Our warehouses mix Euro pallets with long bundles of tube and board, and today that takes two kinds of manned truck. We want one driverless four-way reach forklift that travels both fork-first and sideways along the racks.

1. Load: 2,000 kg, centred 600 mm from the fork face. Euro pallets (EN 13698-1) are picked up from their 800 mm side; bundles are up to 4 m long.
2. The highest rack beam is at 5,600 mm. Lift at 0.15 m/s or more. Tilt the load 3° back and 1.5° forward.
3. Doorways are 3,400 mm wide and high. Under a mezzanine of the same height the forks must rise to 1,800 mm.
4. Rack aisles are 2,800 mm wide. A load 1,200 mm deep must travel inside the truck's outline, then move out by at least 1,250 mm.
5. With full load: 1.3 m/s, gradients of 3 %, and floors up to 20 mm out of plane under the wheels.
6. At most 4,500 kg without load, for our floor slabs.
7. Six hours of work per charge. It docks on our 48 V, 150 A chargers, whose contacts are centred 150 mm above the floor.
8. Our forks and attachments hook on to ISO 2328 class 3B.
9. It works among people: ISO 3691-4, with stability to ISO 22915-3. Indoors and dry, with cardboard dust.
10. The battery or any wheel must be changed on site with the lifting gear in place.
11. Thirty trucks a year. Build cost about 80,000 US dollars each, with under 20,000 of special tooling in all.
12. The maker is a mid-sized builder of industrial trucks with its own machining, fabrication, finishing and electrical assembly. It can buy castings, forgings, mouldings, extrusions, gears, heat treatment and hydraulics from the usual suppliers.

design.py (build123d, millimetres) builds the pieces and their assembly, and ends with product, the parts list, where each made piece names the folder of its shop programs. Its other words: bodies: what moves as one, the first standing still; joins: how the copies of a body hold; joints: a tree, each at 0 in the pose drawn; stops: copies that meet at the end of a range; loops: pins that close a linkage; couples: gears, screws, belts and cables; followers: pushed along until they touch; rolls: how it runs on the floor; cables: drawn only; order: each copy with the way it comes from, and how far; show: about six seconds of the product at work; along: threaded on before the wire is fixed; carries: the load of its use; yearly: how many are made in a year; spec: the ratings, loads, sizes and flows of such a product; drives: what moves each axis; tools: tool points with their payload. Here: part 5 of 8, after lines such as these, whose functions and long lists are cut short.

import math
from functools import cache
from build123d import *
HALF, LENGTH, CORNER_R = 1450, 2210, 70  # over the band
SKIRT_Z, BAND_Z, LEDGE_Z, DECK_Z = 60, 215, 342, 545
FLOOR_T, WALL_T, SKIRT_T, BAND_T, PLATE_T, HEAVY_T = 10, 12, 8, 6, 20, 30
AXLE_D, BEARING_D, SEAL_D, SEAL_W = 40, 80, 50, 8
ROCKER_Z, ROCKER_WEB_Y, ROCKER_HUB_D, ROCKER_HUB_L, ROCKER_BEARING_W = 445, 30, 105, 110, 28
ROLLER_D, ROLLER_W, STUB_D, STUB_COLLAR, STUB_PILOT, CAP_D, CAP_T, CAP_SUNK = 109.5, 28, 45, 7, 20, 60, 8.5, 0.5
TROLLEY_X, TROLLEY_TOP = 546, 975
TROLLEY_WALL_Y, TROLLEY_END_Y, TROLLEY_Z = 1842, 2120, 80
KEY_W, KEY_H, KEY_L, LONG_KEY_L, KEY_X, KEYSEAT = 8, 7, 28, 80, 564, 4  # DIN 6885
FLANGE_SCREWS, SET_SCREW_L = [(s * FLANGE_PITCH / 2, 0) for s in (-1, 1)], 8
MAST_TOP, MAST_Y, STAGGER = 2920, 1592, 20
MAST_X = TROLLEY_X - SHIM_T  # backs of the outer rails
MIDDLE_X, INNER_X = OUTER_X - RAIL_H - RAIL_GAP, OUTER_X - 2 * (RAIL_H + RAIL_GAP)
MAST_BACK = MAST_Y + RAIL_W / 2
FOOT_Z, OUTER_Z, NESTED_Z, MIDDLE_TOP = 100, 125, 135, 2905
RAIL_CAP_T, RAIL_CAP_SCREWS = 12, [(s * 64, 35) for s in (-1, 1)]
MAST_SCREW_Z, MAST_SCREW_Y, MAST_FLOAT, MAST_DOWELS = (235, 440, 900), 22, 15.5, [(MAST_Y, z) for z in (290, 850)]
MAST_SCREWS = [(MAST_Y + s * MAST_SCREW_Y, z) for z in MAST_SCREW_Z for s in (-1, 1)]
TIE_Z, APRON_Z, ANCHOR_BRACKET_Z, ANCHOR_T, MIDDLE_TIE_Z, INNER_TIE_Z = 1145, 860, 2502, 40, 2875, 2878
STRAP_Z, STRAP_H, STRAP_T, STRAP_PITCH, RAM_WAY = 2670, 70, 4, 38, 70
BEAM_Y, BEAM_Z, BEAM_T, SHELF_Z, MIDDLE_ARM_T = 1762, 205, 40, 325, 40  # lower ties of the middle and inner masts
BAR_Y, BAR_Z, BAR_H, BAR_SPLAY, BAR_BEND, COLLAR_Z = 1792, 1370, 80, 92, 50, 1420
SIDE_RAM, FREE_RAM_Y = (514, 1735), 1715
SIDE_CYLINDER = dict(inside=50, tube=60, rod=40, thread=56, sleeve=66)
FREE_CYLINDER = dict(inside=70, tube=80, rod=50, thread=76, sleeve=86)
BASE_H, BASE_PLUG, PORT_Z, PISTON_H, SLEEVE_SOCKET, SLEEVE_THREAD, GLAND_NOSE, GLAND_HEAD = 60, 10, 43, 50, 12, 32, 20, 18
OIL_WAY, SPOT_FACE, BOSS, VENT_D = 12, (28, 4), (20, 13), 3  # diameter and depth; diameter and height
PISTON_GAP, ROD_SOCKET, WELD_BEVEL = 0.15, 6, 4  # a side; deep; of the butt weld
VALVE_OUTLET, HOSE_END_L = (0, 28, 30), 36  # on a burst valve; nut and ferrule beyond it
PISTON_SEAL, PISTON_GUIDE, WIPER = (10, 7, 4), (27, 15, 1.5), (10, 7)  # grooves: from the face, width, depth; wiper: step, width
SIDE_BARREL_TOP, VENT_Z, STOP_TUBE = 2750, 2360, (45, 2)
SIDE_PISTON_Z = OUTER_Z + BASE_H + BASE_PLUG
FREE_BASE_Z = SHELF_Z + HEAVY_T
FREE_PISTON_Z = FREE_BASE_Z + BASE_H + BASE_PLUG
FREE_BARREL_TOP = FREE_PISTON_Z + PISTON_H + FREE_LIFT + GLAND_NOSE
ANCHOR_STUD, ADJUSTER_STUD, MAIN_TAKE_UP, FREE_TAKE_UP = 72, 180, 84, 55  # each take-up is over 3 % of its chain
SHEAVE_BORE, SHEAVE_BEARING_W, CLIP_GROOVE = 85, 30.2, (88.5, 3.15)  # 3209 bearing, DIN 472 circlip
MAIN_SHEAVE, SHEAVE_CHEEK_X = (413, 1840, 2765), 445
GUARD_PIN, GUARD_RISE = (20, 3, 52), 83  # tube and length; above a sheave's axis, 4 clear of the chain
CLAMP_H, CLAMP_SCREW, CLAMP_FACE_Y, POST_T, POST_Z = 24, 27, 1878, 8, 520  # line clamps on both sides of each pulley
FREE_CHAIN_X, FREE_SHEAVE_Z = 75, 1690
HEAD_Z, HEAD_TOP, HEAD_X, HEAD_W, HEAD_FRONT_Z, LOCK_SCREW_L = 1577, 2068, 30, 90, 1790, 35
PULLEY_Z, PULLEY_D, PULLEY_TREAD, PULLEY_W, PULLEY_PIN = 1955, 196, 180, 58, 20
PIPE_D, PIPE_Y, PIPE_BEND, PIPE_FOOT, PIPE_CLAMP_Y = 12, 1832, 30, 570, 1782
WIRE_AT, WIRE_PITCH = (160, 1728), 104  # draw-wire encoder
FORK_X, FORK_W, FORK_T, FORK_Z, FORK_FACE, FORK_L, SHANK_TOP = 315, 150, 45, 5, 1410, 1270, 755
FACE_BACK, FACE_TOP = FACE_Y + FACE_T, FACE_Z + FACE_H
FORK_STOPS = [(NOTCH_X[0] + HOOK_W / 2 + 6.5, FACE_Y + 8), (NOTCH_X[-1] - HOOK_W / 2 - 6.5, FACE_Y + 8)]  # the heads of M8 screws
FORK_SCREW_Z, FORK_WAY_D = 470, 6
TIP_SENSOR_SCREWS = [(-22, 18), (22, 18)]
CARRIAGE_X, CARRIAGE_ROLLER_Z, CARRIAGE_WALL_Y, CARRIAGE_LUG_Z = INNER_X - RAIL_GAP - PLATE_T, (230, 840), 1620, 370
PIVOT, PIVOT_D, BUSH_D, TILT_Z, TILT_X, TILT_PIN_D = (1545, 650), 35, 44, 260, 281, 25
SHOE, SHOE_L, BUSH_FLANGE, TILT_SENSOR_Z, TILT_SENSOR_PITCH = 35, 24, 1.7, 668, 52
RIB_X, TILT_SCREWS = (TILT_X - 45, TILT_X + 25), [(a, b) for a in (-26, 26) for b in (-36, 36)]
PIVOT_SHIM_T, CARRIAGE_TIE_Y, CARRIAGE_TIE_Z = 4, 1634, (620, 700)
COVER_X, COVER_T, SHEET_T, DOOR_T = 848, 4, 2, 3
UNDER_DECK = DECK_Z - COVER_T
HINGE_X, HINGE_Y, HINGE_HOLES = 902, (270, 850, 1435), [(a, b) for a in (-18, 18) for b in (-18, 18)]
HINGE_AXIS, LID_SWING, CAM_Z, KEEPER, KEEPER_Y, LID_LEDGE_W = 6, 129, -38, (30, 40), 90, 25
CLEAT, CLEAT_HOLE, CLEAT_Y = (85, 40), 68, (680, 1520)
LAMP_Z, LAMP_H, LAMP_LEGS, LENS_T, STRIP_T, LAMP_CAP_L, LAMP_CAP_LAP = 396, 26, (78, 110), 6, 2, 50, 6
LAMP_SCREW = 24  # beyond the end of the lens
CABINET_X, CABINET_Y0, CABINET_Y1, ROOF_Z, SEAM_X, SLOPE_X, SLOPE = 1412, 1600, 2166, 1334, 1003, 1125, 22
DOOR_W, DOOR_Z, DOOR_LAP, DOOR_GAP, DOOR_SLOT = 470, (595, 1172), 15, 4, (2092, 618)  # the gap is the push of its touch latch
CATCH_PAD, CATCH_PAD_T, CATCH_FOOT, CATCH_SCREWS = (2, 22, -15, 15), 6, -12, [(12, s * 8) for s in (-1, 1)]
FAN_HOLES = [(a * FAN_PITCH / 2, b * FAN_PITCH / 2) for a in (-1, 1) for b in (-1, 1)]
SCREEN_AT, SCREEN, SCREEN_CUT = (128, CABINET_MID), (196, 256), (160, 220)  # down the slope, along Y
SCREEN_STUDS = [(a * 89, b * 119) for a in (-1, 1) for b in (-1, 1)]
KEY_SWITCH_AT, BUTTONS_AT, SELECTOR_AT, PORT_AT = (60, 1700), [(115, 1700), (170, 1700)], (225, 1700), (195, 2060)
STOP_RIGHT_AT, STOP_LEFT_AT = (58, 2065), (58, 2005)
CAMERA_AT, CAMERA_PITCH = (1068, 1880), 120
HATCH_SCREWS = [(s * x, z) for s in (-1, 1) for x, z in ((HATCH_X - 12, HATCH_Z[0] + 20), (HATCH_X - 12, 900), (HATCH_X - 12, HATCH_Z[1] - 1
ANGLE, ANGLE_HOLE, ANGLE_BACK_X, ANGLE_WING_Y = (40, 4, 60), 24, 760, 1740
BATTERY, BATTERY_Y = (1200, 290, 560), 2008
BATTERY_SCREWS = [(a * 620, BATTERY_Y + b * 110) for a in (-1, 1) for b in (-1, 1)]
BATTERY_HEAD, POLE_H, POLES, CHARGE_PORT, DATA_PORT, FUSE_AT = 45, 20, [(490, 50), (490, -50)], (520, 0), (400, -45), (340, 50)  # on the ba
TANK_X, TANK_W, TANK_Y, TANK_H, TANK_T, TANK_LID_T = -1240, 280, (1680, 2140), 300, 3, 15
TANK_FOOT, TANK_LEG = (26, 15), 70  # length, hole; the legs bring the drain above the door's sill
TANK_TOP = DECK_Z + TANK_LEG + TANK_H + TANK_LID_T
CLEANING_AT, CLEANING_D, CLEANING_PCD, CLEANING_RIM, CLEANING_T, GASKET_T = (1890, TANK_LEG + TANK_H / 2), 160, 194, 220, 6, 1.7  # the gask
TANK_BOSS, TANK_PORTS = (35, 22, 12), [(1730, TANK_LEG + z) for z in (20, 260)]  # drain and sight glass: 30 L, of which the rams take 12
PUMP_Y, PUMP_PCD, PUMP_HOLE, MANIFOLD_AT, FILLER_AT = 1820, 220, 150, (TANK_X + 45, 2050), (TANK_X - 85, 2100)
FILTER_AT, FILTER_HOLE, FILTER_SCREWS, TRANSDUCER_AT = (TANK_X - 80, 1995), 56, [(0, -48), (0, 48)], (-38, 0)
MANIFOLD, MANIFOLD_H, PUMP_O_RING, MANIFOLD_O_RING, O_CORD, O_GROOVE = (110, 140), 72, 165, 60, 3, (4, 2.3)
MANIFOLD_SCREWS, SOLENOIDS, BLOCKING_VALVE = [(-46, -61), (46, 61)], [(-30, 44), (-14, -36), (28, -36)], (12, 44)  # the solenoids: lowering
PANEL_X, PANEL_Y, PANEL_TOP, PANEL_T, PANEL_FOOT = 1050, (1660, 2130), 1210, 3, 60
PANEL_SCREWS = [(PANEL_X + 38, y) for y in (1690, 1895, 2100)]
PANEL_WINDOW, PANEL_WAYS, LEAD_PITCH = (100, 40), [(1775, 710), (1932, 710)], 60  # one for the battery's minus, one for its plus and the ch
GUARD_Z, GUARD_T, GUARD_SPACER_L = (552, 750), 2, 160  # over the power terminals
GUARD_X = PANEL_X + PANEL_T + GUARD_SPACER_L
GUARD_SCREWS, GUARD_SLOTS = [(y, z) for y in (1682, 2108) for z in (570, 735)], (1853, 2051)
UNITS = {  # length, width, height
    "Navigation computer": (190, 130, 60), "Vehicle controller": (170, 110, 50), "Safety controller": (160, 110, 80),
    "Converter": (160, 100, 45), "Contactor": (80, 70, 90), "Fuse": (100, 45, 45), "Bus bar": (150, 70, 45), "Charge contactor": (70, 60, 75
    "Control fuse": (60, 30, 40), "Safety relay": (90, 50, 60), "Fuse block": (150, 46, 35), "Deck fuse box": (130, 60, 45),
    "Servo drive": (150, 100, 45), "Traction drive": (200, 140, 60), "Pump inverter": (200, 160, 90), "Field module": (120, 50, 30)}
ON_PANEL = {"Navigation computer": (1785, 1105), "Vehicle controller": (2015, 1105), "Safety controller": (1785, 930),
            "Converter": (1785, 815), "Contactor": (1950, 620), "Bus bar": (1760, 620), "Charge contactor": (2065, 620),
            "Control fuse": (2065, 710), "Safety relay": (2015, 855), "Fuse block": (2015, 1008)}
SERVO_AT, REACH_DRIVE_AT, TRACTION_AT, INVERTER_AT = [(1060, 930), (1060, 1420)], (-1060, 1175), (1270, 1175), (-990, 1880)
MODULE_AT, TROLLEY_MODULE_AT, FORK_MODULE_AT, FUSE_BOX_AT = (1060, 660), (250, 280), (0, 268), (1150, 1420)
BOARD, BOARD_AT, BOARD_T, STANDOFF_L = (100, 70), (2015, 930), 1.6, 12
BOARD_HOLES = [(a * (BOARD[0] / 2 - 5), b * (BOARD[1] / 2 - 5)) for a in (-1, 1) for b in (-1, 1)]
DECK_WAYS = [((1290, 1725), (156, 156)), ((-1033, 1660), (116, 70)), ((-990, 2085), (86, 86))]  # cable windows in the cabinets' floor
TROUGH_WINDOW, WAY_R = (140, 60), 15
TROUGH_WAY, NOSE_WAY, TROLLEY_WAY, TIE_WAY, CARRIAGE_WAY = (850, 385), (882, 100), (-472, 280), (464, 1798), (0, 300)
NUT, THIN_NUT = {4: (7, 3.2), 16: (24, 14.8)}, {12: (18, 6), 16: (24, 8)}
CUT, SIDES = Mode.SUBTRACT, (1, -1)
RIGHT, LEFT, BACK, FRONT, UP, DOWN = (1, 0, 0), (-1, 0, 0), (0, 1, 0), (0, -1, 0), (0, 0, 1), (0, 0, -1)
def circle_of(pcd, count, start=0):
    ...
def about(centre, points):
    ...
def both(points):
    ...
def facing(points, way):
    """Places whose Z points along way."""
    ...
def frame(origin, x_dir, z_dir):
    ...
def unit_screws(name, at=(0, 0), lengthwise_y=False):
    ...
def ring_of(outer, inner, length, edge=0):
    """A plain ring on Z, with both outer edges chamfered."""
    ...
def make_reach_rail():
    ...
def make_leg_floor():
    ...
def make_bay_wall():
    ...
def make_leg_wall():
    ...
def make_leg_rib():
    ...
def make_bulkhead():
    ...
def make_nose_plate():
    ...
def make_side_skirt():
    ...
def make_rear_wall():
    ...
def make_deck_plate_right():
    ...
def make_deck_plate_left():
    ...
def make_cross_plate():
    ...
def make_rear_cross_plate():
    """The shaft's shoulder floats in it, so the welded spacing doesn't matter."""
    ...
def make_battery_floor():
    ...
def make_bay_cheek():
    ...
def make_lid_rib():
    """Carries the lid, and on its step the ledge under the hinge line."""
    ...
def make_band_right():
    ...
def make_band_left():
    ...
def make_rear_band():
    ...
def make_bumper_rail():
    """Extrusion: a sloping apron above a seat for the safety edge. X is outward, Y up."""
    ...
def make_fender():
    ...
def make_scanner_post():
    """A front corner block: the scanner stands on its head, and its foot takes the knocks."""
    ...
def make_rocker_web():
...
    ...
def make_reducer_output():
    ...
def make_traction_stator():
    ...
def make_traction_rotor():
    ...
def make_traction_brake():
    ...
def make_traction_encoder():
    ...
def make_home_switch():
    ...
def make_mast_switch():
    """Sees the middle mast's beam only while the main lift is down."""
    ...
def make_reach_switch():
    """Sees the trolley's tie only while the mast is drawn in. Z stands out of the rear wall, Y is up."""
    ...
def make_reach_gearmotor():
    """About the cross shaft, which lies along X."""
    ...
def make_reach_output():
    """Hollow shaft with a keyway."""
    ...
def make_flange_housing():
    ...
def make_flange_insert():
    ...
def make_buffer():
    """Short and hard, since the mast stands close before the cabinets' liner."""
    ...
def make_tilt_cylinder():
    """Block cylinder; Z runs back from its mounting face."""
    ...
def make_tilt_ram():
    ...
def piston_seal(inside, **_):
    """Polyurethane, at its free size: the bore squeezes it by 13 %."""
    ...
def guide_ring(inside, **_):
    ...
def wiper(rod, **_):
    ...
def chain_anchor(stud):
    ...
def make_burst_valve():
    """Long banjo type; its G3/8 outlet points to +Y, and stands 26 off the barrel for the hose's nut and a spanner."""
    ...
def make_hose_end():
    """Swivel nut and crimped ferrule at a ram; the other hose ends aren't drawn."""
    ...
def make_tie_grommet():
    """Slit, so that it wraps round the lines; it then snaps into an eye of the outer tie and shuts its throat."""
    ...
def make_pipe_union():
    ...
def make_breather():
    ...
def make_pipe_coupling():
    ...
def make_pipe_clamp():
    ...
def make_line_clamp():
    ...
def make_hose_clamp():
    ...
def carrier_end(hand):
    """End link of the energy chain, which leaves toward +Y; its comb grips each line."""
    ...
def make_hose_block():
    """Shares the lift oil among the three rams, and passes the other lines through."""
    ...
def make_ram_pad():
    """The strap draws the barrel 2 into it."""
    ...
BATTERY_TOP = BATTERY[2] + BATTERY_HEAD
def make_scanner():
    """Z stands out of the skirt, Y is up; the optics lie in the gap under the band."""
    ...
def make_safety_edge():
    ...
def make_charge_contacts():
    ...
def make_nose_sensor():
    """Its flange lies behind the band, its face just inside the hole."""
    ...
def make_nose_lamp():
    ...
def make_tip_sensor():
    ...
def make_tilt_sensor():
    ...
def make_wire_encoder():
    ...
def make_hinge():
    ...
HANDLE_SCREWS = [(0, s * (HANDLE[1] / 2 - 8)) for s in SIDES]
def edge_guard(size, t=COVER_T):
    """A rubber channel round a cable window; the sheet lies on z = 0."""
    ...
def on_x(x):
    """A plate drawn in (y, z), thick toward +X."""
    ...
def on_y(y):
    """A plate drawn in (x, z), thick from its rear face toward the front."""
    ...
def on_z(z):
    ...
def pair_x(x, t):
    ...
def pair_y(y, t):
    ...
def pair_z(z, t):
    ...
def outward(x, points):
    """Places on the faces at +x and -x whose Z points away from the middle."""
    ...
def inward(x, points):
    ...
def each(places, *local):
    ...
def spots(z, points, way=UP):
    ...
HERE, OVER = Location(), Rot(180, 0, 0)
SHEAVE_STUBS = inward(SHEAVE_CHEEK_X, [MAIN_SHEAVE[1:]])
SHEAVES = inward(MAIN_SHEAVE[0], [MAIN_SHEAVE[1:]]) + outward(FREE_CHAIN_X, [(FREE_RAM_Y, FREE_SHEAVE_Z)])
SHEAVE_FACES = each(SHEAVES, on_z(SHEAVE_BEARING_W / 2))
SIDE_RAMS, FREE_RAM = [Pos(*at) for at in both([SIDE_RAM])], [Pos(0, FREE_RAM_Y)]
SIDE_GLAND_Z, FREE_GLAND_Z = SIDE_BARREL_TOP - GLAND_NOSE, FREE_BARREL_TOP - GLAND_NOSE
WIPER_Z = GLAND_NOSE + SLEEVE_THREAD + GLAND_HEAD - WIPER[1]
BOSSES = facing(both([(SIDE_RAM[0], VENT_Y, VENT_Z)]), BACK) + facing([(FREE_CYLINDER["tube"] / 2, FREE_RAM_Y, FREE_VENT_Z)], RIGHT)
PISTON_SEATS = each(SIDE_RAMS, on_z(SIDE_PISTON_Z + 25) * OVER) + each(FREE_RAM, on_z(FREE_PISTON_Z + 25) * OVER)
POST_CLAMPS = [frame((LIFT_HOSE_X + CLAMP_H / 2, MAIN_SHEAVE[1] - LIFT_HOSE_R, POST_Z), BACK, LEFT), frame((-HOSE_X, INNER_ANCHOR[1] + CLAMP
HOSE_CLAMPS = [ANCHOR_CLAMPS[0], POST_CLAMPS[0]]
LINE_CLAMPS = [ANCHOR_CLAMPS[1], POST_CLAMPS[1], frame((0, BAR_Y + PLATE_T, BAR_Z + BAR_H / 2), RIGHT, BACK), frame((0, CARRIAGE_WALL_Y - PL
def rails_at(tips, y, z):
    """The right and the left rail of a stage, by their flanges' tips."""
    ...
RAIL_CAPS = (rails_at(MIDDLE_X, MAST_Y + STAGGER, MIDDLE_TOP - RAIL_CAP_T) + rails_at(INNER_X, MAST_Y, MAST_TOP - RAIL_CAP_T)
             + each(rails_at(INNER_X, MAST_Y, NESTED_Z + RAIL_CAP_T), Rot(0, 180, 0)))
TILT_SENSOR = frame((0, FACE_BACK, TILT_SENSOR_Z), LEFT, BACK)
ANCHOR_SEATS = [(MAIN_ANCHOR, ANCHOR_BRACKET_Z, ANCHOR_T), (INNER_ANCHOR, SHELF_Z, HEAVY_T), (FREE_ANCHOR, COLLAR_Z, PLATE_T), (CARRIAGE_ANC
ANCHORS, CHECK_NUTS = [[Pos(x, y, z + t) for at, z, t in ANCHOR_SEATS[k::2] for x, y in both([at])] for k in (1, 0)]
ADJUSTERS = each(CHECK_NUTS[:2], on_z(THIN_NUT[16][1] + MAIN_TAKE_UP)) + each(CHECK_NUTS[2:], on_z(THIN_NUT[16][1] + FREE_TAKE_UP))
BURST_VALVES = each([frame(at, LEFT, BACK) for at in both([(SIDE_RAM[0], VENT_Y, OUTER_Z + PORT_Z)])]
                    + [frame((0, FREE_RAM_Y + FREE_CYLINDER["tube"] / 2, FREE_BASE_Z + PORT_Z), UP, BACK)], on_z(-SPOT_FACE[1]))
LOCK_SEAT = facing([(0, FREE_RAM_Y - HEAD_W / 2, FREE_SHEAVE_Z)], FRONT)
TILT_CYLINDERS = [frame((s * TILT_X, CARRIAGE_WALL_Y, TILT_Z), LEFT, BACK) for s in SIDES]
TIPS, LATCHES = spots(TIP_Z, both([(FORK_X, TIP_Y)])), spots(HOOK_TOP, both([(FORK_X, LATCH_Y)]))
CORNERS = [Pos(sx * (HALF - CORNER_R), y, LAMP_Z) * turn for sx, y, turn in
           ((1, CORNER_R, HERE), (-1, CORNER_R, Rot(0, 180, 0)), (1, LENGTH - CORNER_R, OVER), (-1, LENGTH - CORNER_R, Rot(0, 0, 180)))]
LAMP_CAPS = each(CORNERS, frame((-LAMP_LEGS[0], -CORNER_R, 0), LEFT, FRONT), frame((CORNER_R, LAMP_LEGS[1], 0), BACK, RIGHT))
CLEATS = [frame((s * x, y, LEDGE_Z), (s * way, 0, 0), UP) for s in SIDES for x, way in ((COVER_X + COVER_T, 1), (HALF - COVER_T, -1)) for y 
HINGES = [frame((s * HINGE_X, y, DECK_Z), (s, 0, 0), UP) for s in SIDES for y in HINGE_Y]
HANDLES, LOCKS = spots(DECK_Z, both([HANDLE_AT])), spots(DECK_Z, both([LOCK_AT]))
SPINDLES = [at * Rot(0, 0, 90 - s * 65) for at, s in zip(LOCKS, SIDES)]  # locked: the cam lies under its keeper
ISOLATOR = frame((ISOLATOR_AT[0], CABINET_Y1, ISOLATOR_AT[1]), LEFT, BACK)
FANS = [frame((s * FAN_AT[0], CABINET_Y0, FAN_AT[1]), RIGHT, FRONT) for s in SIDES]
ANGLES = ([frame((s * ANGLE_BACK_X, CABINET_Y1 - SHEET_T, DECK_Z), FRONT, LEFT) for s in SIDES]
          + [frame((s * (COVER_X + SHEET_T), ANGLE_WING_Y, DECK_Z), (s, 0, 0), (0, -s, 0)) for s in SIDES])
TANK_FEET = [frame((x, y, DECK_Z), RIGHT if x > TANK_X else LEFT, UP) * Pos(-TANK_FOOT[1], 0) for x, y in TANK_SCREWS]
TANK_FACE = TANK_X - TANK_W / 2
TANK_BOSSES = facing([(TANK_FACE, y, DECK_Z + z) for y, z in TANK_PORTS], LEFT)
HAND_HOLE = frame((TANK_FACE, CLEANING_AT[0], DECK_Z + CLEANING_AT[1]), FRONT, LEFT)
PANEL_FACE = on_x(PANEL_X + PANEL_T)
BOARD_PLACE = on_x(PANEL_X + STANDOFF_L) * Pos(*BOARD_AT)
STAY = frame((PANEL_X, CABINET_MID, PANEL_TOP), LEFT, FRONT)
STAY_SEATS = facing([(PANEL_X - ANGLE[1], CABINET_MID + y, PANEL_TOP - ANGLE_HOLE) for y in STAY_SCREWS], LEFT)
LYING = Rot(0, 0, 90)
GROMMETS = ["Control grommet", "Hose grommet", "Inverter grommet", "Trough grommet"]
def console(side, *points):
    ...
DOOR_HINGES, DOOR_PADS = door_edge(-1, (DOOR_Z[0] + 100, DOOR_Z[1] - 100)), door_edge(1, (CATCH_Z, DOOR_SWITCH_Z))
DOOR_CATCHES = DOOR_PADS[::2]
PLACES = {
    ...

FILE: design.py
    "Mast washer": outward(TROLLEY_X + PLATE_T, MAST_SCREWS), "Mast screw": outward(TROLLEY_X + PLATE_T + 2.5, MAST_SCREWS),
    "Mast dowel": inward(TROLLEY_X + PLATE_T, MAST_DOWELS),
    "Ram pad": [frame((x, MAST_BACK, STRAP_Z), RIGHT, BACK) for x, _ in both([SIDE_RAM])], "Ram strap": pair_z(STRAP_Z, 0),
    "Strap screw": outward(MAST_X + STRAP_T, [(MAST_Y, STRAP_Z + s * STRAP_PITCH / 2) for s in SIDES]),
    "Side base": each(SIDE_RAMS, on_z(OUTER_Z)), "Side barrel": each(SIDE_RAMS, on_z(OUTER_Z + BASE_H)),
    "Side sleeve": each(SIDE_RAMS, on_z(SIDE_BARREL_TOP - SLEEVE_SOCKET)), "Side gland": each(SIDE_RAMS, on_z(SIDE_GLAND_Z)),
    "Side wiper": each(SIDE_RAMS, on_z(SIDE_GLAND_Z + WIPER_Z)),
    "Side piston": each(SIDE_RAMS, on_z(SIDE_PISTON_Z)), "Side seal": each(SIDE_RAMS, on_z(SIDE_PISTON_Z + PISTON_SEAL[0])),
    "Side guide ring": each(SIDE_RAMS, on_z(SIDE_PISTON_Z + PISTON_GUIDE[0] + 0.1)),
    "Side rod": each(SIDE_RAMS, on_z(SIDE_PISTON_Z + PISTON_H - ROD_SOCKET)), "Stop tube": each(SIDE_RAMS, on_z(SIDE_PISTON_Z + PISTON_H)),
    "Bonded seal": PISTON_SEATS, "Piston screw": each(PISTON_SEATS, on_z(1.5)),
    "Rod screw": each(SIDE_RAMS, on_z(MIDDLE_TIE_Z + ANCHOR_T)), "Head screw": each(FREE_RAM, on_z(HEAD_Z + HEAVY_T)),
    "Base screw": each(SIDE_RAMS, on_z(FOOT_Z) * OVER), "Shelf screw": each(FREE_RAM, on_z(SHELF_Z) * OVER),
    "Burst valve": BURST_VALVES, "Hose end": each(BURST_VALVES, frame(VALVE_OUTLET, RIGHT, BACK)),
    "Port boss": BOSSES, "Pipe union": each(BOSSES[:1], on_z(BOSS[1])), "Breather": each(BOSSES[1:], on_z(BOSS[1])),
    "Line clamp": LINE_CLAMPS, "Hose clamp": HOSE_CLAMPS, "Line screw": each(LINE_CLAMPS + HOSE_CLAMPS, Pos(-CLAMP_SCREW, 0, CLAMP_H)),
    "Leak pipe": [Pos(SIDE_RAM[0], 0)],
    "Pipe coupling": [Pos(SIDE_RAM[0], PIPE_Y, z) for z in (TIE_Z + 68, PIPE_FOOT + 10)],
    "Pipe clamp": [Pos(SIDE_RAM[0], PIPE_Y, TIE_Z + PLATE_T)],
    "Clamp screw": [Pos(SIDE_RAM[0], PIPE_CLAMP_Y, TIE_Z + PLATE_T + 18)],
    "Wire encoder": [Pos(*WIRE_AT, OUTER_Z)], "Encoder screw": spots(OUTER_Z + 5, WIRE_SCREWS),
    "Chain anchor": ANCHORS, "Chain adjuster": ADJUSTERS, "Check nut": CHECK_NUTS,
    "Anchor nut": [Pos(x, y, z) * OVER for at, z, t in ANCHOR_SEATS for x, y in both([at])],
    "Lock nut": [Pos(x, y, z - NUT[16][1]) * OVER for at, z, t in ANCHOR_SEATS for x, y in both([at])],
    # middle and inner masts
    **{f"Middle rail {side}": [at] for side, at in zip(("right", "left"), rails_at(MIDDLE_X, MAST_Y + STAGGER, NESTED_Z))},
    "Middle arm": pair_x(MIDDLE_X + PLATE_T - MIDDLE_ARM_T, MIDDLE_ARM_T), "Middle beam": [on_y(BEAM_Y + BEAM_T)], "Middle tie": [on_z(MIDDLE_TIE_Z)],
    "Sheave cheek": pair_x(SHEAVE_CHEEK_X, PLATE_T), "Sheave stub": SHEAVE_STUBS, "Sheave": SHEAVES,
    "Sheave bearing inner": each(SHEAVES, on_z(-SHEAVE_BEARING_W / 2)), "Sheave bearing outer": each(SHEAVES, on_z(-SHEAVE_BEARING_W / 2)), "Circlip": SHEAVE_FACES,

    "Pulley sleeve": SHEAVE_FACES[:2], "Lift pulley": inward(HOSE_X, [MAIN_SHEAVE[1:]])[:1], "Mast pulley": inward(HOSE_X, [MAIN_SHEAVE[1:]])[1:],
    "Guard pin": inward(SHEAVE_CHEEK_X, [(MAIN_SHEAVE[1], MAIN_SHEAVE[2] + GUARD_RISE)]) + outward(HEAD_X + WALL_T, [(FREE_RAM_Y, FREE_SHEAVE_Z + GUARD_RISE)]),
    **{f"Inner rail {side}": [at] for side, at in zip(("right", "left"), rails_at(INNER_X, MAST_Y, NESTED_Z + RAIL_CAP_T))},
    "Rail cap": RAIL_CAPS, "Rail cap screw": each(RAIL_CAPS, *spots(RAIL_CAP_T, RAIL_CAP_SCREWS)),
    "Inner arm": pair_x(INNER_X, PLATE_T), "Inner beam": [on_y(BEAM_Y + BEAM_T)], "Inner shelf": [on_z(SHELF_Z)], "Clamp post": each(POST_CLAMPS, on_z(-POST_T)),
    "Inner bar": [on_z(BAR_Z + BAR_H / 2)], "Ram collar": [on_z(COLLAR_Z)], "Inner tie": [on_z(INNER_TIE_Z)],
    "Free base": each(FREE_RAM, on_z(FREE_BASE_Z)), "Free barrel": each(FREE_RAM, on_z(FREE_BASE_Z + BASE_H)),
    "Free sleeve": each(FREE_RAM, on_z(FREE_BARREL_TOP - SLEEVE_SOCKET)), "Free gland": each(FREE_RAM, on_z(FREE_GLAND_Z)),
    "Free wiper": each(FREE_RAM, on_z(FREE_GLAND_Z + WIPER_Z)),
    "Free piston": each(FREE_RAM, on_z(FREE_PISTON_Z)), "Free seal": each(FREE_RAM, on_z(FREE_PISTON_Z + PISTON_SEAL[0])),
    "Free guide ring": each(FREE_RAM, on_z(FREE_PISTON_Z + PISTON_GUIDE[0] + 0.1)),
    "Free rod": each(FREE_RAM, on_z(FREE_PISTON_Z + PISTON_H - ROD_SOCKET)),
    "Head cheek": each(FREE_RAM, *pair_x(HEAD_X, WALL_T)), "Head foot": each(FREE_RAM, on_z(HEAD_Z)), "Head guard": each(FREE_RAM, on_z(HEAD_TOP - FLOOR_T)),
    "Head front": [on_y(FREE_RAM_Y - HEAD_W / 2 + WALL_T)], "Axle lock screw": facing([(0, FREE_RAM_Y - STUB_D / 2 - LOCK_SCREW_L, FREE_SHEAVE_Z)], FRONT),
    "Axle lock washer": LOCK_SEAT, "Axle lock nut": each(LOCK_SEAT, on_z(3)),
    "Head axle": facing([(0, FREE_RAM_Y, FREE_SHEAVE_Z)], RIGHT), "Head spacer": outward(HEAD_X + WALL_T, [(FREE_RAM_Y, FREE_SHEAVE_Z)]),
    "Hose pulley": facing([(0, FREE_RAM_Y, PULLEY_Z)], RIGHT), "Pulley pin": facing([(-HEAD_X - WALL_T, FREE_RAM_Y, PULLEY_Z)], RIGHT),
    # carriage and forks
    "Carriage side": pair_x(CARRIAGE_X, PLATE_T), "Carriage wall": [on_y(CARRIAGE_WALL_Y)], "Chain lug": [on_z(CARRIAGE_LUG_Z)], "Carriage tie": [on_y(CARRIAGE_TIE_Y)],
    "Tilt cylinder": TILT_CYLINDERS, "Tilt ram": TILT_CYLINDERS,
    "Tilt screw": each(TILT_CYLINDERS, *spots(-PLATE_T, TILT_SCREWS, DOWN)),
    "Tilt pin": outward(RIB_X[0], [(PIVOT[0], TILT_Z)]),
    "Tilt shoe": [Pos(0, PIVOT[0], TILT_Z) * at for x in (RIB_X[0] + 0.5, RIB_X[1] + PLATE_T - SHOE_L - 0.5) for at in pair_x(x, SHOE_L)],
    "Tilt sensor": [TILT_SENSOR], "Tilt sensor screw": each([TILT_SENSOR], *spots(4, both([(TILT_SENSOR_PITCH / 2, 0)]))),
    "Fork face": [on_y(FACE_BACK)], "Tilt rib": [at for x in RIB_X for at in pair_x(x, PLATE_T)],
    "Pivot bush": outward(RIB_X[0], [PIVOT]) + inward(RIB_X[1] + PLATE_T, [PIVOT]),
    "Pivot shaft": facing([(-CARRIAGE_X - PLATE_T, *PIVOT)], RIGHT), "Pivot shim": inward(CARRIAGE_X, [PIVOT]),
    "Shaft collar": [frame((s * (RIB_X[0] - BUSH_FLANGE - 0.3), *PIVOT), (0, -s, 0), (-s, 0, 0)) for s in SIDES],
    "Fork": [Pos(s * FORK_X, 0) for s in SIDES], "Latch body": LATCHES, "Latch pin": LATCHES, "Fork stop screw": spots(FACE_TOP, both(FORK_STOPS)),
    "Fork screw": facing(both([(FORK_X, FORK_FACE, FORK_SCREW_Z)]), FRONT),
    "Tip sensor": TIPS, "Sensor screw": each(TIPS, *spots(-12, TIP_SENSOR_SCREWS, DOWN)),
    # covers
    "Deck side right": [HERE], "Deck side left": [HERE], "Deck wall right": [HERE], "Deck wall left": [HERE], "Valance": [HERE],
    "Rear deck": [on_z(UNDER_DECK)], "Cleat": CLEATS, "Cleat screw": each(CLEATS, Pos(CLEAT_HOLE, 0, COVER_T)),
    **{name: [Pos(*at, UNDER_DECK)] for name, (at, _) in zip(GROMMETS, DECK_WAYS)}, "Trough grommet": [on_x(-COVER_X - COVER_T) * Pos(*TROUGH_WAY)],
    "Lid ledge": pair_z(UNDER_DECK - COVER_T, COVER_T),
    "Lid": pair_z(UNDER_DECK, COVER_T), "Hinge": HINGES, "Hinge leaf": HINGES, "Hinge screw": each(HINGES, *spots(5, HINGE_HOLES)),
    "Handle": HANDLES, "Handle screw": each(HANDLES, *spots(3, HANDLE_SCREWS)), "Lid lock": LOCKS,
    "Lock spindle": SPINDLES, "Lock cam": SPINDLES, "Cam washer": each(SPINDLES, on_z(CAM_Z - 4) * OVER), "Cam screw": each(SPINDLES, on_z(CAM_Z - 5) * OVER),
    "Keeper": [frame((s * (HALF - COVER_T), KEEPER_Y, DECK_Z + CAM_Z + 0.5), (-s, 0, 0), UP) for s in SIDES],
    "Lamp strip": CORNERS, "Lamp lens": CORNERS, "Lamp cap": LAMP_CAPS, "Lamp screw": each(LAMP_CAPS, Pos(LAMP_SCREW, 0, STRIP_T + LENS_T + 2.4)),
    "Hood right": [HERE], "Hood left": [HERE], "Liner": [HERE], "Roof": [on_z(ROOF_Z - SHEET_T)], "Back wall": [on_y(CABINET_Y1)],
    "Cabinet front": pair_y(CABINET_Y0 + SHEET_T, SHEET_T), "Bridge cheek": pair_y(CABINET_Y0 + SHEET_T, SHEET_T),
    "Door": pair_x(CABINET_X + DOOR_GAP, DOOR_T), "Door hinge": DOOR_HINGES, "Door arm": DOOR_HINGES, "Door catch": DOOR_CATCHES, "Catch plunger": DOOR_CATCHES,
    "Door switch": DOOR_PADS[1::2], "Catch pad": each(DOOR_PADS, on_z(-SHEET_T - CATCH_PAD_T)), "Catch screw": each(DOOR_PADS, *spots(CATCH_FOOT, CATCH_SCREWS, DOWN)),
    "Plate stay": [STAY], "Stay washer": STAY_SEATS, "Stay screw": each(STAY_SEATS, on_z(1.6)),
    "Hatch": [on_y(CABINET_Y1 + SHEET_T)], "Hatch screw": facing([(x, CABINET_Y1 + SHEET_T, z) for x, z in HATCH_SCREWS], BACK),
    "Shell angle": ANGLES,
    "Angle screw": each(ANGLES, *facing([(ANGLE_HOLE, ANGLE[1], 0)], BACK)),
    "Shell screw": each(ANGLES, *facing([(-SHEET_T, ANGLE_HOLE, 0)], LEFT)),
    "Filter fan": FANS, "Fan screw": each(FANS, *spots(6, FAN_HOLES)),
    "Touch panel": console(1, SCREEN_AT), "Screen nut": each(console(1, SCREEN_AT), *spots(-SHEET_T, SCREEN_STUDS, DOWN)),
    "Key switch": console(1, KEY_SWITCH_AT), "Push button": console(1, *BUTTONS_AT), "Selector": console(1, SELECTOR_AT), "Service port": console(1, PORT_AT),
    "Stop button": console(1, STOP_RIGHT_AT) + console(-1, STOP_LEFT_AT),
    "Isolator": [ISOLATOR], "Isolator lever": [ISOLATOR], "Lever screw": [ISOLATOR * on_z(26)],
    "Camera": [Pos(*CAMERA_AT, ROOF_Z)],
    "Camera screw": spots(ROOF_Z - SHEET_T, [(CAMERA_AT[0], CAMERA_AT[1] + s * CAMERA_PITCH / 2) for s in SIDES], DOWN),
    # supply, hydraulics and controls
    "Battery": [Pos(0, BATTERY_Y, DECK_Z)], "Battery screw": spots(DECK_Z + 6, BATTERY_SCREWS), "Fuse": [Pos(0, BATTERY_Y, DECK_Z) * Pos(*FUSE_AT, BATTERY_TOP)],
    "Tank shell": [Pos(TANK_X, 0, DECK_Z + TANK_LEG)], "Tank side": [on_z(DECK_Z) * on_x(TANK_FACE + TANK_W - TANK_T)], "Tank front": [on_z(DECK_Z) * on_x(TANK_FACE)],
    "Tank boss": TANK_BOSSES, "Drain plug": each(TANK_BOSSES[:1], on_z(TANK_BOSS[2])), "Sight glass": each(TANK_BOSSES[1:], on_z(TANK_BOSS[2])),
    "Cleaning ring": [HAND_HOLE], "Cleaning gasket": [HAND_HOLE * on_z(FLOOR_T)], "Cleaning cover": [HAND_HOLE * on_z(FLOOR_T + GASKET_T)],
    "Cleaning screw": each([HAND_HOLE], *spots(FLOOR_T + GASKET_T + CLEANING_T, CLEANING_SCREWS)),
    "Tank foot": TANK_FEET, "Tank lid": [on_z(TANK_TOP - TANK_LID_T)], "Tank screw": spots(DECK_Z + COVER_T, TANK_SCREWS),
    "Pump set": [Pos(TANK_X, PUMP_Y, TANK_TOP)], "Pump screw": spots(TANK_TOP + 12, about((TANK_X, PUMP_Y), circle_of(PUMP_PCD, 4, 45))),
    "Valve block": [Pos(*MANIFOLD_AT, TANK_TOP)], "Valve screw": spots(TANK_TOP + MANIFOLD_H, about(MANIFOLD_AT, MANIFOLD_SCREWS)),
    "Pump O-ring": [Pos(TANK_X, PUMP_Y, TANK_TOP + O_GROOVE[1] / 2)], "Valve O-ring": spots(TANK_TOP + O_GROOVE[1] / 2, [MANIFOLD_AT, FILTER_AT]),
    "Filler": [Pos(*FILLER_AT, TANK_TOP)], "Pressure sensor": spots(TANK_TOP + MANIFOLD_H, about(MANIFOLD_AT, [TRANSDUCER_AT])),
    "Return filter": [Pos(*FILTER_AT, TANK_TOP)], "Filter screw": spots(TANK_TOP + 12, about(FILTER_AT, FILTER_SCREWS)),
    "Control plate": [HERE], "Plate screw": spots(DECK_Z + PANEL_T, PANEL_SCREWS), "Plate grommet": each([on_x(PANEL_X)], *spots(0, PANEL_WAYS)),
    "Terminal guard": [HERE], "Guard spacer": each([PANEL_FACE], *spots(0, GUARD_SCREWS)), "Guard screw": each([on_x(GUARD_X)], *spots(GUARD_T, GUARD_SCREWS)),
    **{name: [PANEL_FACE * Pos(*at)] for name, at in ON_PANEL.items()},
    "Servo drive": [Pos(*at, LEDGE_Z) * LYING for at in both(SERVO_AT) + [REACH_DRIVE_AT]],
    "Traction drive": [Pos(*at, LEDGE_Z) * LYING for at in both([TRACTION_AT])],
    "Pump inverter": [Pos(*INVERTER_AT, DECK_Z) * LYING],
    "Field module": [Pos(*at, LEDGE_Z) * LYING for at in both([MODULE_AT])] + [frame((x, y, z), LEFT, BACK) for (x, z), y in ((TROLLEY_MODULE_AT, TROLLEY_WALL_Y), (FORK_MODULE_AT, FACE_BACK))],
    "Deck fuse box": [Pos(*at, LEDGE_Z) * Rot(0, 0, -90 * s) for s, at in zip(SIDES, both([FUSE_BOX_AT]))],
    "Standoff": each([on_x(PANEL_X)], *spots(0, about(BOARD_AT, BOARD_HOLES))),
    "Valve board": [BOARD_PLACE], "Board screw": each([BOARD_PLACE], *spots(BOARD_T, BOARD_HOLES)),
}
PANEL_PARTS = ["Key switch", "Push button", "Selector", "Service port", "Stop button"]
PLACES["Panel nut"] = each([at for name in PANEL_PARTS for at in PLACES[name]], on_z(-SHEET_T) * OVER) + [ISOLATOR] + each(LOCKS, on_z(-COVER_T) * OVER)
PLACES["Set screw"] = [at * spot for name, (shaft, _, z) in SET_SEATS.items() for at in PLACES[name] for spot in facing([(0, shaft / 2 + SET_SCREW_L, z)], BACK)]
PLACES["Unit screw"] = [at * spot for name in UNITS for at in PLACES[name] for spot in spots(4, unit_screws(name))]
# Press nuts: name, thread, their screws' places, and the depth from a screw's head to the far side of the sheet
PRESS_NUTS = [
    ("Hatch nut", 4, PLACES["Hatch screw"], 2 * SHEET_T), ("Fan nut", 4, PLACES["Fan screw"], 6 + SHEET_T), ("Handle nut", 4, PLACES["Handle screw"], 3 + COVER_T),
    ("Wall nut", 5, [at for at in PLACES["Hinge screw"] if abs(at.position.X) < HINGE_X], 5 + COVER_T),
    ("Lid nut", 5, [at for at in PLACES["Hinge screw"] if abs(at.position.X) > HINGE_X], 5 + COVER_T),
    ("Unit nut", 5, [PLACES[name][0] * spot for name in ON_PANEL for spot in spots(4, unit_screws(name))], 4 + PANEL_T),
    ("Spacer nut", 5, PLACES["Guard spacer"], PANEL_T), ("Stay nut", 6, STAY_SEATS, PANEL_T + ANGLE[1]),
    ("Inverter nut", 5, each(PLACES["Pump inverter"], *spots(4, unit_screws("Pump inverter"))), 4 + COVER_T),
    ("Deck nut", 6, PLACES["Angle screw"] + PLACES["Tank screw"] + each(PLACES["Plate screw"], on_z(COVER_T - PANEL_T)), 2 * COVER_T),
    ("Shell nut", 6, PLACES["Shell screw"], SHEET_T + ANGLE[1])]
PLACES.update({name: each(screws, on_z(-depth) * OVER) for name, _, screws, depth in PRESS_NUTS})

# Every screw on wheels, rocker, trolley, mast, cylinders and forks goes in with medium-strength threadlocker.
SCREWS = {
    "Floor screw": ("ISO10642", 10, 25), "Bumper screw": ("ISO10642", 6, 12), "Fender screw": ("ISO4762", 8, 30), "Scanner screw": ("ISO4762", 5, 12),
    "Charger screw": ("ISO7380", 8, 20), "Nose screw": ("ISO10642", 4, 16), "Rack screw": ("ISO10642", 8, 30), "Stop screw": ("ISO10642", 10, 30),
    "Trough screw": ("ISO4762", 6, 12), "Axle screw": ("ISO4762", 12, 25), "Ring screw": ("ISO4762", 12, 40), "Yoke screw": ("ISO4762", 12, 40),
    "Reducer screw": ("ISO4762", 10, 35), "Wheel screw": ("ISO4762", 10, 40), "Gearmotor screw": ("ISO4762", 8, 30), "Pinion screw": ("ISO10642", 8, 20),
    "Cap screw": ("ISO10642", 8, 20), "Flange screw": ("ISO4762", 12, 35), "Gearbox screw": ("ISO4762", 10, 35), "Bracket screw": ("ISO4762", 8, 20),
    "Block screw": ("ISO4762", 6, 16), "Mast screw": ("ISO4762", 12, 40), "Piston screw": ("ISO4762", 16, 45), "Rod screw": ("ISO4762", 16, 60),
    "Base screw": ("ISO10642", 12, 40), "Clamp screw": ("ISO4762", 6, 30), "Encoder screw": ("ISO4762", 6, 16), "Tilt screw": ("ISO4762", 10, 35),
    "Fork stop screw": ("ISO4762", 8, 16), "Saddle screw": ("ISO4762", 16, 40), "Sensor screw": ("ISO7380", 4, 20), "Cleat screw": ("ISO4762", 6, 12),
    "Hinge screw": ("ISO10642", 5, 12), "Handle screw": ("ISO10642", 4, 10), "Lamp screw": ("ISO10642", 4, 16), "Hatch screw": ("ISO7380", 4, 8),
    "Angle screw": ("ISO4762", 6, 12), "Shell screw": ("ISO7380", 6, 12), "Fan screw": ("ISO4762", 4, 12), "Camera screw": ("ISO4762", 5, 10),
    "Battery screw": ("ISO4762", 10, 20), "Tank screw": ("ISO4762", 6, 12), "Pump screw": ("ISO4762", 8, 20), "Valve screw": ("ISO4762", 8, 80),
    "Plate screw": ("ISO4762", 6, 12), "Board screw": ("ISO4762", 3, 6), "Unit screw": ("ISO4762", 5, 10), "Rim screw": ("ISO10642", 4, 12),
    "Home target": ("ISO4017", 8, 10), "Shelf screw": ("ISO10642", 12, 45), "Line screw": ("ISO4762", 5, 30), "Tilt sensor screw": ("ISO4762", 4, 12), "Cam screw": ("ISO4762", 4, 10),
    "Lever screw": ("ISO4762", 4, 10), "Head screw": ("ISO4762", 16, 55), "Axle lock screw": ("ISO4762", 12, LOCK_SCREW_L), "Strap screw": ("ISO4762", 8, 12), "Rail cap screw": ("ISO10642", 8, 30),
    "Carrier foot screw": ("ISO10642", 5, 16), "Carrier head screw": ("ISO10642", 5, 10), "Cleaning screw": ("ISO4762", 6, 16), "Filter screw": ("ISO4762", 8, 20),
    "Catch screw": ("ISO4762", 4, 8), "Guide screw": ("ISO7380", 8, 30), "Mast pad screw": ("ISO10642", 6, 30), "Stay screw": ("ISO4762", 6, 16), "Guard screw": ("ISO7380", 5, 10),
    "Reach switch screw": ("ISO4762", 5, 12)}


def placed(name, piece=None):
    piece = piece or screw(*SCREWS[name])
    return [at * piece for at in PLACES[name]]


if __name__ == "__main__":
    assembly = Compound(children=[
        *placed("Leg floor", make_leg_floor()),  # Leg floor
        *placed("Bay wall", make_bay_wall()),  # Bay wall
        *placed("Leg rib", make_leg_rib()),  # Leg rib
        *placed("Reach rail", make_reach_rail()),  # Reach rail
        *placed("Leg wall", make_leg_wall()),  # Leg wall
        *placed("Bulkhead", make_bulkhead()),  # Bulkhead
        *placed("Nose plate", make_nose_plate()),  # Nose plate
        *placed("Rear wall", make_rear_wall()),  # Rear wall
        *placed("Side skirt", make_side_skirt()),  # Side skirt
        *placed("Deck plate right", make_deck_plate_right()),  # Deck plate right
        *placed("Deck plate left", make_deck_plate_left()),  # Deck plate left
        *placed("Band right", make_band_right()),  # Band right
        *placed("Band left", make_band_left()),  # Band left
        *placed("Rear band", make_rear_band()),  # Rear band
        *placed("Cross plate", make_cross_plate()),  # Cross plate
        *placed("Rear cross plate", make_rear_cross_plate()),  # Rear cross plate
        *placed("Bay cheek", make_bay_cheek()),  # Bay cheek
        *placed("Lid rib", make_lid_rib()),  # Lid rib
        *placed("Rocker pad", make_rocker_pad()),  # Rocker pad
        *placed("Battery floor", make_battery_floor()),  # Battery floor
        *placed("Floor screw"),  # Floor screw
        *placed("Bumper rail", make_bumper_rail()),  # Bumper rail
        *placed("Bumper screw"),  # Bumper screw
        *placed("Safety edge", make_safety_edge()),  # Safety edge
        *placed("Fender", make_fender()),  # Fender
        *placed("Scanner post", make_scanner_post()),  # Scanner post
        *placed("Fender screw"),  # Fender screw
        *placed("Scanner", make_scanner()),  # Scanner
        *placed("Corner scanner", make_scanner()),  # Corner scanner
        *placed("Scanner screw"),  # Scanner screw
        *placed("Charge contacts", make_charge_contacts()),  # Charge contacts
        *placed("Charger screw"),  # Charger screw
        *placed("Nose sensor", make_nose_sensor()),  # Nose sensor
        *placed("Nose screw"),  # Nose screw
        *placed("Nose lamp", make_nose_lamp()),  # Nose lamp
        *placed("Rack", make_rack()),  # Rack
        *placed("Rack screw"),  # Rack screw
        *placed("Reach stop", make_reach_stop()),  # Reach stop
        *placed("Stop screw"),  # Stop screw
        *placed("Buffer", make_buffer()),  # Buffer
        *placed("Reach switch", make_reach_switch()),  # Reach switch
        *placed("Reach switch screw"),  # Reach switch screw
        *placed("Trough", make_trough()),  # Trough
        *placed("Trough end", make_trough_end()),  # Trough end
        *placed("Trough foot", make_cleat()),  # Trough foot
        *placed("Trough screw"),  # Trough screw
        *placed("Carrier foot", carrier_end(1)),  # Carrier foot
        *placed("Carrier foot screw"),  # Carrier foot screw
        *placed("Rocker web", make_rocker_web()),  # Rocker web
        *placed("Rocker spacer", make_rocker_spacer()),  # Rocker spacer
        *placed("Rocker hub", make_rocker_hub()),  # Rocker hub
        *placed("Rocker saddle", make_rocker_saddle()),  # Rocker saddle
        *placed("Saddle dowel", dowel(10, 30)),  # Saddle dowel
        *placed("Saddle screw"),  # Saddle screw
        *placed("Rocker bearing inner", bearing_ring(AXLE_D, BEARING_D, ROCKER_BEARING_W, False)),  # Rocker bearing inner
        *placed("Rocker bearing outer", bearing_ring(AXLE_D, BEARING_D, ROCKER_BEARING_W, True)),  # Rocker bearing outer
        *placed("Rocker sleeve", make_rocker_sleeve()),  # Rocker sleeve
        *placed("Rocker washer", make_rocker_washer()),  # Rocker washer
        *placed("Rocker shaft", make_rocker_shaft()),  # Rocker shaft
        *placed("Guide shim", make_guide_shim()),  # Guide shim
        *placed("Rocker guide", make_rocker_guide()),  # Rocker guide
        *placed("Guide washer", ring_of(16, 8.4, 1.6)),  # Guide washer
        *placed("Guide screw"),  # Guide screw
        *placed("Axle washer", make_axle_washer()),  # Axle washer
        *placed("Axle screw"),  # Axle screw
        *placed("Wheel plate", make_wheel_plate()),  # Wheel plate
        *placed("Slewing hub", make_slewing_hub()),  # Slewing hub
        *placed("Slewing ring", make_slewing_ring()),  # Slewing ring
        *placed("Ring screw"),  # Ring screw
        *placed("Yoke ring", make_yoke_ring()),  # Yoke ring
        *placed("Yoke dowel", dowel(8, 30)),  # Yoke dowel
        *placed("Yoke screw"),  # Yoke screw
        *placed("Drive cheek", make_drive_cheek()),  # Drive cheek
        *placed("Idler cheek", make_idler_cheek()),  # Idler cheek
        *placed("Floating cheek", make_floating_cheek()),  # Floating cheek
        *placed("Reducer housing", make_reducer_housing()),  # Reducer housing
        *placed("Reducer output", make_reducer_output()),  # Reducer output
        *placed("Traction stator", make_traction_stator()),  # Traction stator
        *placed("Traction rotor", make_traction_rotor()),  # Traction rotor
        *placed("Traction brake", make_traction_brake()),  # Traction brake

        *placed("Traction encoder", make_traction_encoder()),  # Traction encoder
        *placed("Reducer screw"),  # Reducer screw
        *placed("Drive hub", make_drive_hub()),  # Drive hub
        *placed("Idler hub", make_idler_hub()),  # Idler hub
        *placed("Tyre", make_tyre()),  # Tyre
        *placed("Tyre band", make_tyre_band()),  # Tyre band
        *placed("Rim ring", make_rim_ring()),  # Rim ring
        *placed("Rim screw"),  # Rim screw
        *placed("Wheel screw"),  # Wheel screw
        *placed("Idler axle", make_idler_axle()),  # Idler axle
        *placed("Idler sleeve", make_idler_sleeve()),  # Idler sleeve
        *placed("Taper cone", make_taper_cone()),  # Taper cone
        *placed("Taper cup", make_taper_cup()),  # Taper cup
        *placed("Hub seal", ring_of(BEARING_D, SEAL_D, SEAL_W, 1)),  # Hub seal
        *placed("Seal sleeve", make_seal_sleeve()),  # Seal sleeve
        *placed("Steering gearmotor", make_steering_gearmotor()),  # Steering gearmotor
        *placed("Steering output", make_steering_output()),  # Steering output
        *placed("Gearmotor screw"),  # Gearmotor screw
        *placed("Steering pinion", make_steering_pinion()),  # Steering pinion
        *placed("Pinion washer", make_pinion_washer()),  # Pinion washer
        *placed("Pinion screw"),  # Pinion screw
        *placed("Home switch", make_home_switch()),  # Home switch
        *placed("Home target", hexagon_screw(*SCREWS["Home target"][1:])),  # Home target
        *placed("Trolley side right", make_trolley_side_right()),  # Trolley side right
        *placed("Trolley side left", make_trolley_side_left()),  # Trolley side left
        *placed("Trolley floor", make_trolley_floor()),  # Trolley floor
        *placed("Trolley wall", make_trolley_wall()),  # Trolley wall
        *placed("Trolley tie", make_trolley_tie()),  # Trolley tie
        *placed("Roller pad", make_roller_pad()),  # Roller pad
        *placed("Stop lug", make_stop_lug()),  # Stop lug
        *placed("Roller stub", make_roller_stub()),  # Roller stub
        *placed("Roller", make_roller()),  # Roller
        *placed("Roller race", make_roller_race()),  # Roller race
        *placed("Thrust cap", make_thrust_cap()),  # Thrust cap
        *placed("Sheave cap", make_sheave_cap()),  # Sheave cap
        *placed("Cap screw"),  # Cap screw
        *placed("Flange housing", make_flange_housing()),  # Flange housing
        *placed("Flange insert", make_flange_insert()),  # Flange insert
        *placed("Flange washer", ring_of(24, 13, 2.5)),  # Flange washer
        *placed("Flange screw"),  # Flange screw
        *placed("Reach gearmotor", make_reach_gearmotor()),  # Reach gearmotor
        *placed("Reach output", make_reach_output()),  # Reach output
        *placed("Gearbox screw"),  # Gearbox screw
        *placed("Reach shaft", make_reach_shaft()),  # Reach shaft
        *placed("Key", parallel_key(KEY_L)),  # Key
        *placed("Long key", parallel_key(LONG_KEY_L)),  # Long key
        *placed("Reach pinion", make_reach_pinion()),  # Reach pinion
        *placed("Mast switch", make_mast_switch()),  # Mast switch
        *placed("Chain bracket", make_chain_bracket()),  # Chain bracket
        *placed("Bracket screw"),  # Bracket screw
        *placed("Hose block", make_hose_block()),  # Hose block
        *placed("Block screw"),  # Block screw
        *placed("Carrier head", carrier_end(-1)),  # Carrier head
        *placed("Carrier head screw"),  # Carrier head screw
        *placed("Outer rail", make_outer_rail()),  # Outer rail
        *placed("Mast foot", make_mast_foot()),  # Mast foot
        *placed("Outer tie", make_outer_tie()),  # Outer tie
        *placed("Outer apron", make_outer_apron()),  # Outer apron
        *placed("Anchor bracket", make_anchor_bracket()),  # Anchor bracket
        *placed("Anchor rib", make_anchor_rib()),  # Anchor rib
        *placed("Top tie", make_top_tie()),  # Top tie
        *placed("Mast pad", make_mast_pad()),  # Mast pad
        *placed("Mast pad screw"),  # Mast pad screw
        *placed("Tie grommet", make_tie_grommet()),  # Tie grommet
        *placed("Mast shim", make_mast_shim()),  # Mast shim
        *placed("Mast washer", ring_of(24, 13, 2.5)),  # Mast washer
        *placed("Mast screw"),  # Mast screw
        *placed("Mast dowel", dowel(16, 40)),  # Mast dowel
        *placed("Ram pad", make_ram_pad()),  # Ram pad
        *placed("Ram strap", make_ram_strap()),  # Ram strap
        *placed("Strap screw"),  # Strap screw
        *placed("Side base", make_side_base()),  # Side base
        *placed("Side barrel", make_side_barrel()),  # Side barrel
        *placed("Side sleeve", make_side_sleeve()),  # Side sleeve
        *placed("Side gland", make_side_gland()),  # Side gland
        *placed("Side wiper", wiper(**SIDE_CYLINDER)),  # Side wiper
        *placed("Side piston", make_side_piston()),  # Side piston
        *placed("Side seal", piston_seal(**SIDE_CYLINDER)),  # Side seal
        *placed("Side guide ring", guide_ring(**SIDE_CYLINDER)),  # Side guide ring
        *placed("Side rod", make_side_rod()),  # Side rod
        *placed("Stop tube", make_stop_tube()),  # Stop tube
        *placed("Bonded seal", ring_of(24, 16, 1.5)),  # Bonded seal
        *placed("Piston screw"),  # Piston screw
        *placed("Rod screw"),  # Rod screw
        *placed("Head screw"),  # Head screw
        *placed("Base screw"),  # Base screw
        *placed("Shelf screw"),  # Shelf screw
        *placed("Burst valve", make_burst_valve()),  # Burst valve
        *placed("Hose end", make_hose_end()),  # Hose end
        *placed("Port boss", make_port_boss()),  # Port boss
        *placed("Pipe union", make_pipe_union()),  # Pipe union
        *placed("Breather", make_breather()),  # Breather
        *placed("Line clamp", make_line_clamp()),  # Line clamp
        *placed("Hose clamp", make_hose_clamp()),  # Hose clamp
        *placed("Line screw"),  # Line screw
        *placed("Leak pipe", make_leak_pipe()),  # Leak pipe
        *placed("Pipe coupling", make_pipe_coupling()),  # Pipe coupling
        *placed("Pipe clamp", make_pipe_clamp()),  # Pipe clamp
        *placed("Clamp screw"),  # Clamp screw
        *placed("Wire encoder", make_wire_encoder()),  # Wire encoder
        *placed("Encoder screw"),  # Encoder screw
        *placed("Chain anchor", chain_anchor(ANCHOR_STUD)),  # Chain anchor
        *placed("Chain adjuster", chain_anchor(ADJUSTER_STUD)),  # Chain adjuster
        *placed("Check nut", nut(16, *THIN_NUT[16])),  # Check nut
        *placed("Anchor nut", nut(16, *NUT[16])),  # Anchor nut
        *placed("Lock nut", nut(16, *THIN_NUT[16])),  # Lock nut
        *placed("Middle rail right", make_middle_rail_right()),  # Middle rail right
        *placed("Middle rail left", make_middle_rail_left()),  # Middle rail left
        *placed("Middle arm", make_middle_arm()),  # Middle arm
        *placed("Middle beam", make_middle_beam()),  # Middle beam
        *placed("Middle tie", make_middle_tie()),  # Middle tie
        *placed("Sheave cheek", make_sheave_cheek()),  # Sheave cheek
        *placed("Sheave stub", make_sheave_stub()),  # Sheave stub
        *placed("Sheave", make_sheave()),  # Sheave
        *placed("Sheave bearing inner", bearing_ring(STUB_D, SHEAVE_BORE, SHEAVE_BEARING_W, False)),  # Sheave bearing inner
        *placed("Sheave bearing outer", bearing_ring(STUB_D, SHEAVE_BORE, SHEAVE_BEARING_W, True)),  # Sheave bearing outer
        *placed("Circlip", make_circlip()),  # Circlip
        *placed("Pulley sleeve", make_pulley_sleeve()),  # Pulley sleeve
        *placed("Mast pulley", make_mast_pulley()),  # Mast pulley
        *placed("Lift pulley", make_lift_pulley()),  # Lift pulley
        *placed("Guard pin", make_guard_pin()),  # Guard pin
        *placed("Inner rail right", make_inner_rail_right()),  # Inner rail right
        *placed("Inner rail left", make_inner_rail_left()),  # Inner rail left
        *placed("Rail cap", make_rail_cap()),  # Rail cap
        *placed("Rail cap screw"),  # Rail cap screw
        *placed("Inner arm", make_inner_arm()),  # Inner arm
        *placed("Inner beam", make_inner_beam()),  # Inner beam
        *placed("Inner shelf", make_inner_shelf()),  # Inner shelf
        *placed("Clamp post", make_clamp_post()),  # Clamp post
        *placed("Inner bar", make_inner_bar()),  # Inner bar
        *placed("Ram collar", make_ram_collar()),  # Ram collar
        *placed("Inner tie", make_inner_tie()),  # Inner tie
        *placed("Free base", make_free_base()),  # Free base
        *placed("Free barrel", make_free_barrel()),  # Free barrel
        *placed("Free sleeve", make_free_sleeve()),  # Free sleeve
        *placed("Free gland", make_free_gland()),  # Free gland
        *placed("Free wiper", wiper(**FREE_CYLINDER)),  # Free wiper
        *placed("Free piston", make_free_piston()),  # Free piston
        *placed("Free seal", piston_seal(**FREE_CYLINDER)),  # Free seal
        *placed("Free guide ring", guide_ring(**FREE_CYLINDER)),  # Free guide ring
        *placed("Free rod", make_free_rod()),  # Free rod
        *placed("Head cheek", make_head_cheek()),  # Head cheek
        *placed("Head foot", make_head_foot()),  # Head foot
        *placed("Head guard", make_head_guard()),  # Head guard
        *placed("Head front", make_head_front()),  # Head front
        *placed("Axle lock screw"),  # Axle lock screw
        *placed("Axle lock washer", ring_of(37, 13, 3)),  # Axle lock washer
        *placed("Axle lock nut", nut(12, *THIN_NUT[12])),  # Axle lock nut
        *placed("Head axle", make_head_axle()),  # Head axle
        *placed("Head spacer", make_head_spacer()),  # Head spacer
        *placed("Hose pulley", make_hose_pulley()),  # Hose pulley
        *placed("Pulley pin", make_pulley_pin()),  # Pulley pin
        *placed("Carriage side", make_carriage_side()),  # Carriage side
        *placed("Carriage wall", make_carriage_wall()),  # Carriage wall
        *placed("Chain lug", make_chain_lug()),  # Chain lug
        *placed("Carriage tie", make_carriage_tie()),  # Carriage tie
        *placed("Tilt cylinder", make_tilt_cylinder()),  # Tilt cylinder
        *placed("Tilt ram", make_tilt_ram()),  # Tilt ram
        *placed("Tilt screw"),  # Tilt screw
        *placed("Tilt pin", make_tilt_pin()),  # Tilt pin
        *placed("Tilt shoe", make_tilt_shoe()),  # Tilt shoe
        *placed("Tilt sensor", make_tilt_sensor()),  # Tilt sensor
        *placed("Tilt sensor screw"),  # Tilt sensor screw
        *placed("Fork face", make_fork_face()),  # Fork face
        *placed("Tilt rib", make_tilt_rib()),  # Tilt rib
        *placed("Pivot bush", make_pivot_bush()),  # Pivot bush
        *placed("Pivot shaft", make_pivot_shaft()),  # Pivot shaft
        *placed("Pivot shim", make_pivot_shim()),  # Pivot shim
        *placed("Shaft collar", make_shaft_collar()),  # Shaft collar
        *placed("Fork", make_fork()),  # Fork
        *placed("Latch body", make_latch_body()),  # Latch body
        *placed("Latch pin", make_latch_pin()),  # Latch pin
        *placed("Fork stop screw"),  # Fork stop screw
        *placed("Fork screw", set_screw(16, 10)),  # Fork screw
        *placed("Tip sensor", make_tip_sensor()),  # Tip sensor
        *placed("Sensor screw"),  # Sensor screw
        *placed("Deck side right", make_deck_side_right()),  # Deck side right
        *placed("Deck side left", make_deck_side_left()),  # Deck side left
        *placed("Deck wall right", make_deck_wall_right()),  # Deck wall right
        *placed("Deck wall left", make_deck_wall_left()),  # Deck wall left
        *placed("Valance", make_valance()),  # Valance
        *placed("Rear deck", make_rear_deck()),  # Rear deck
        *placed("Cleat", make_cleat()),  # Cleat
        *placed("Cleat screw"),  # Cleat screw
        *placed("Control grommet", edge_guard(DECK_WAYS[0][1])),  # Control grommet
        *placed("Hose grommet", edge_guard(DECK_WAYS[1][1])),  # Hose grommet
        *placed("Inverter grommet", edge_guard(DECK_WAYS[2][1])),  # Inverter grommet
        *placed("Trough grommet", edge_guard(TROUGH_WINDOW)),  # Trough grommet
        *placed("Lid ledge", make_lid_ledge()),  # Lid ledge
        *placed("Lid", make_lid()),  # Lid
        *placed("Hinge", make_hinge()),  # Hinge
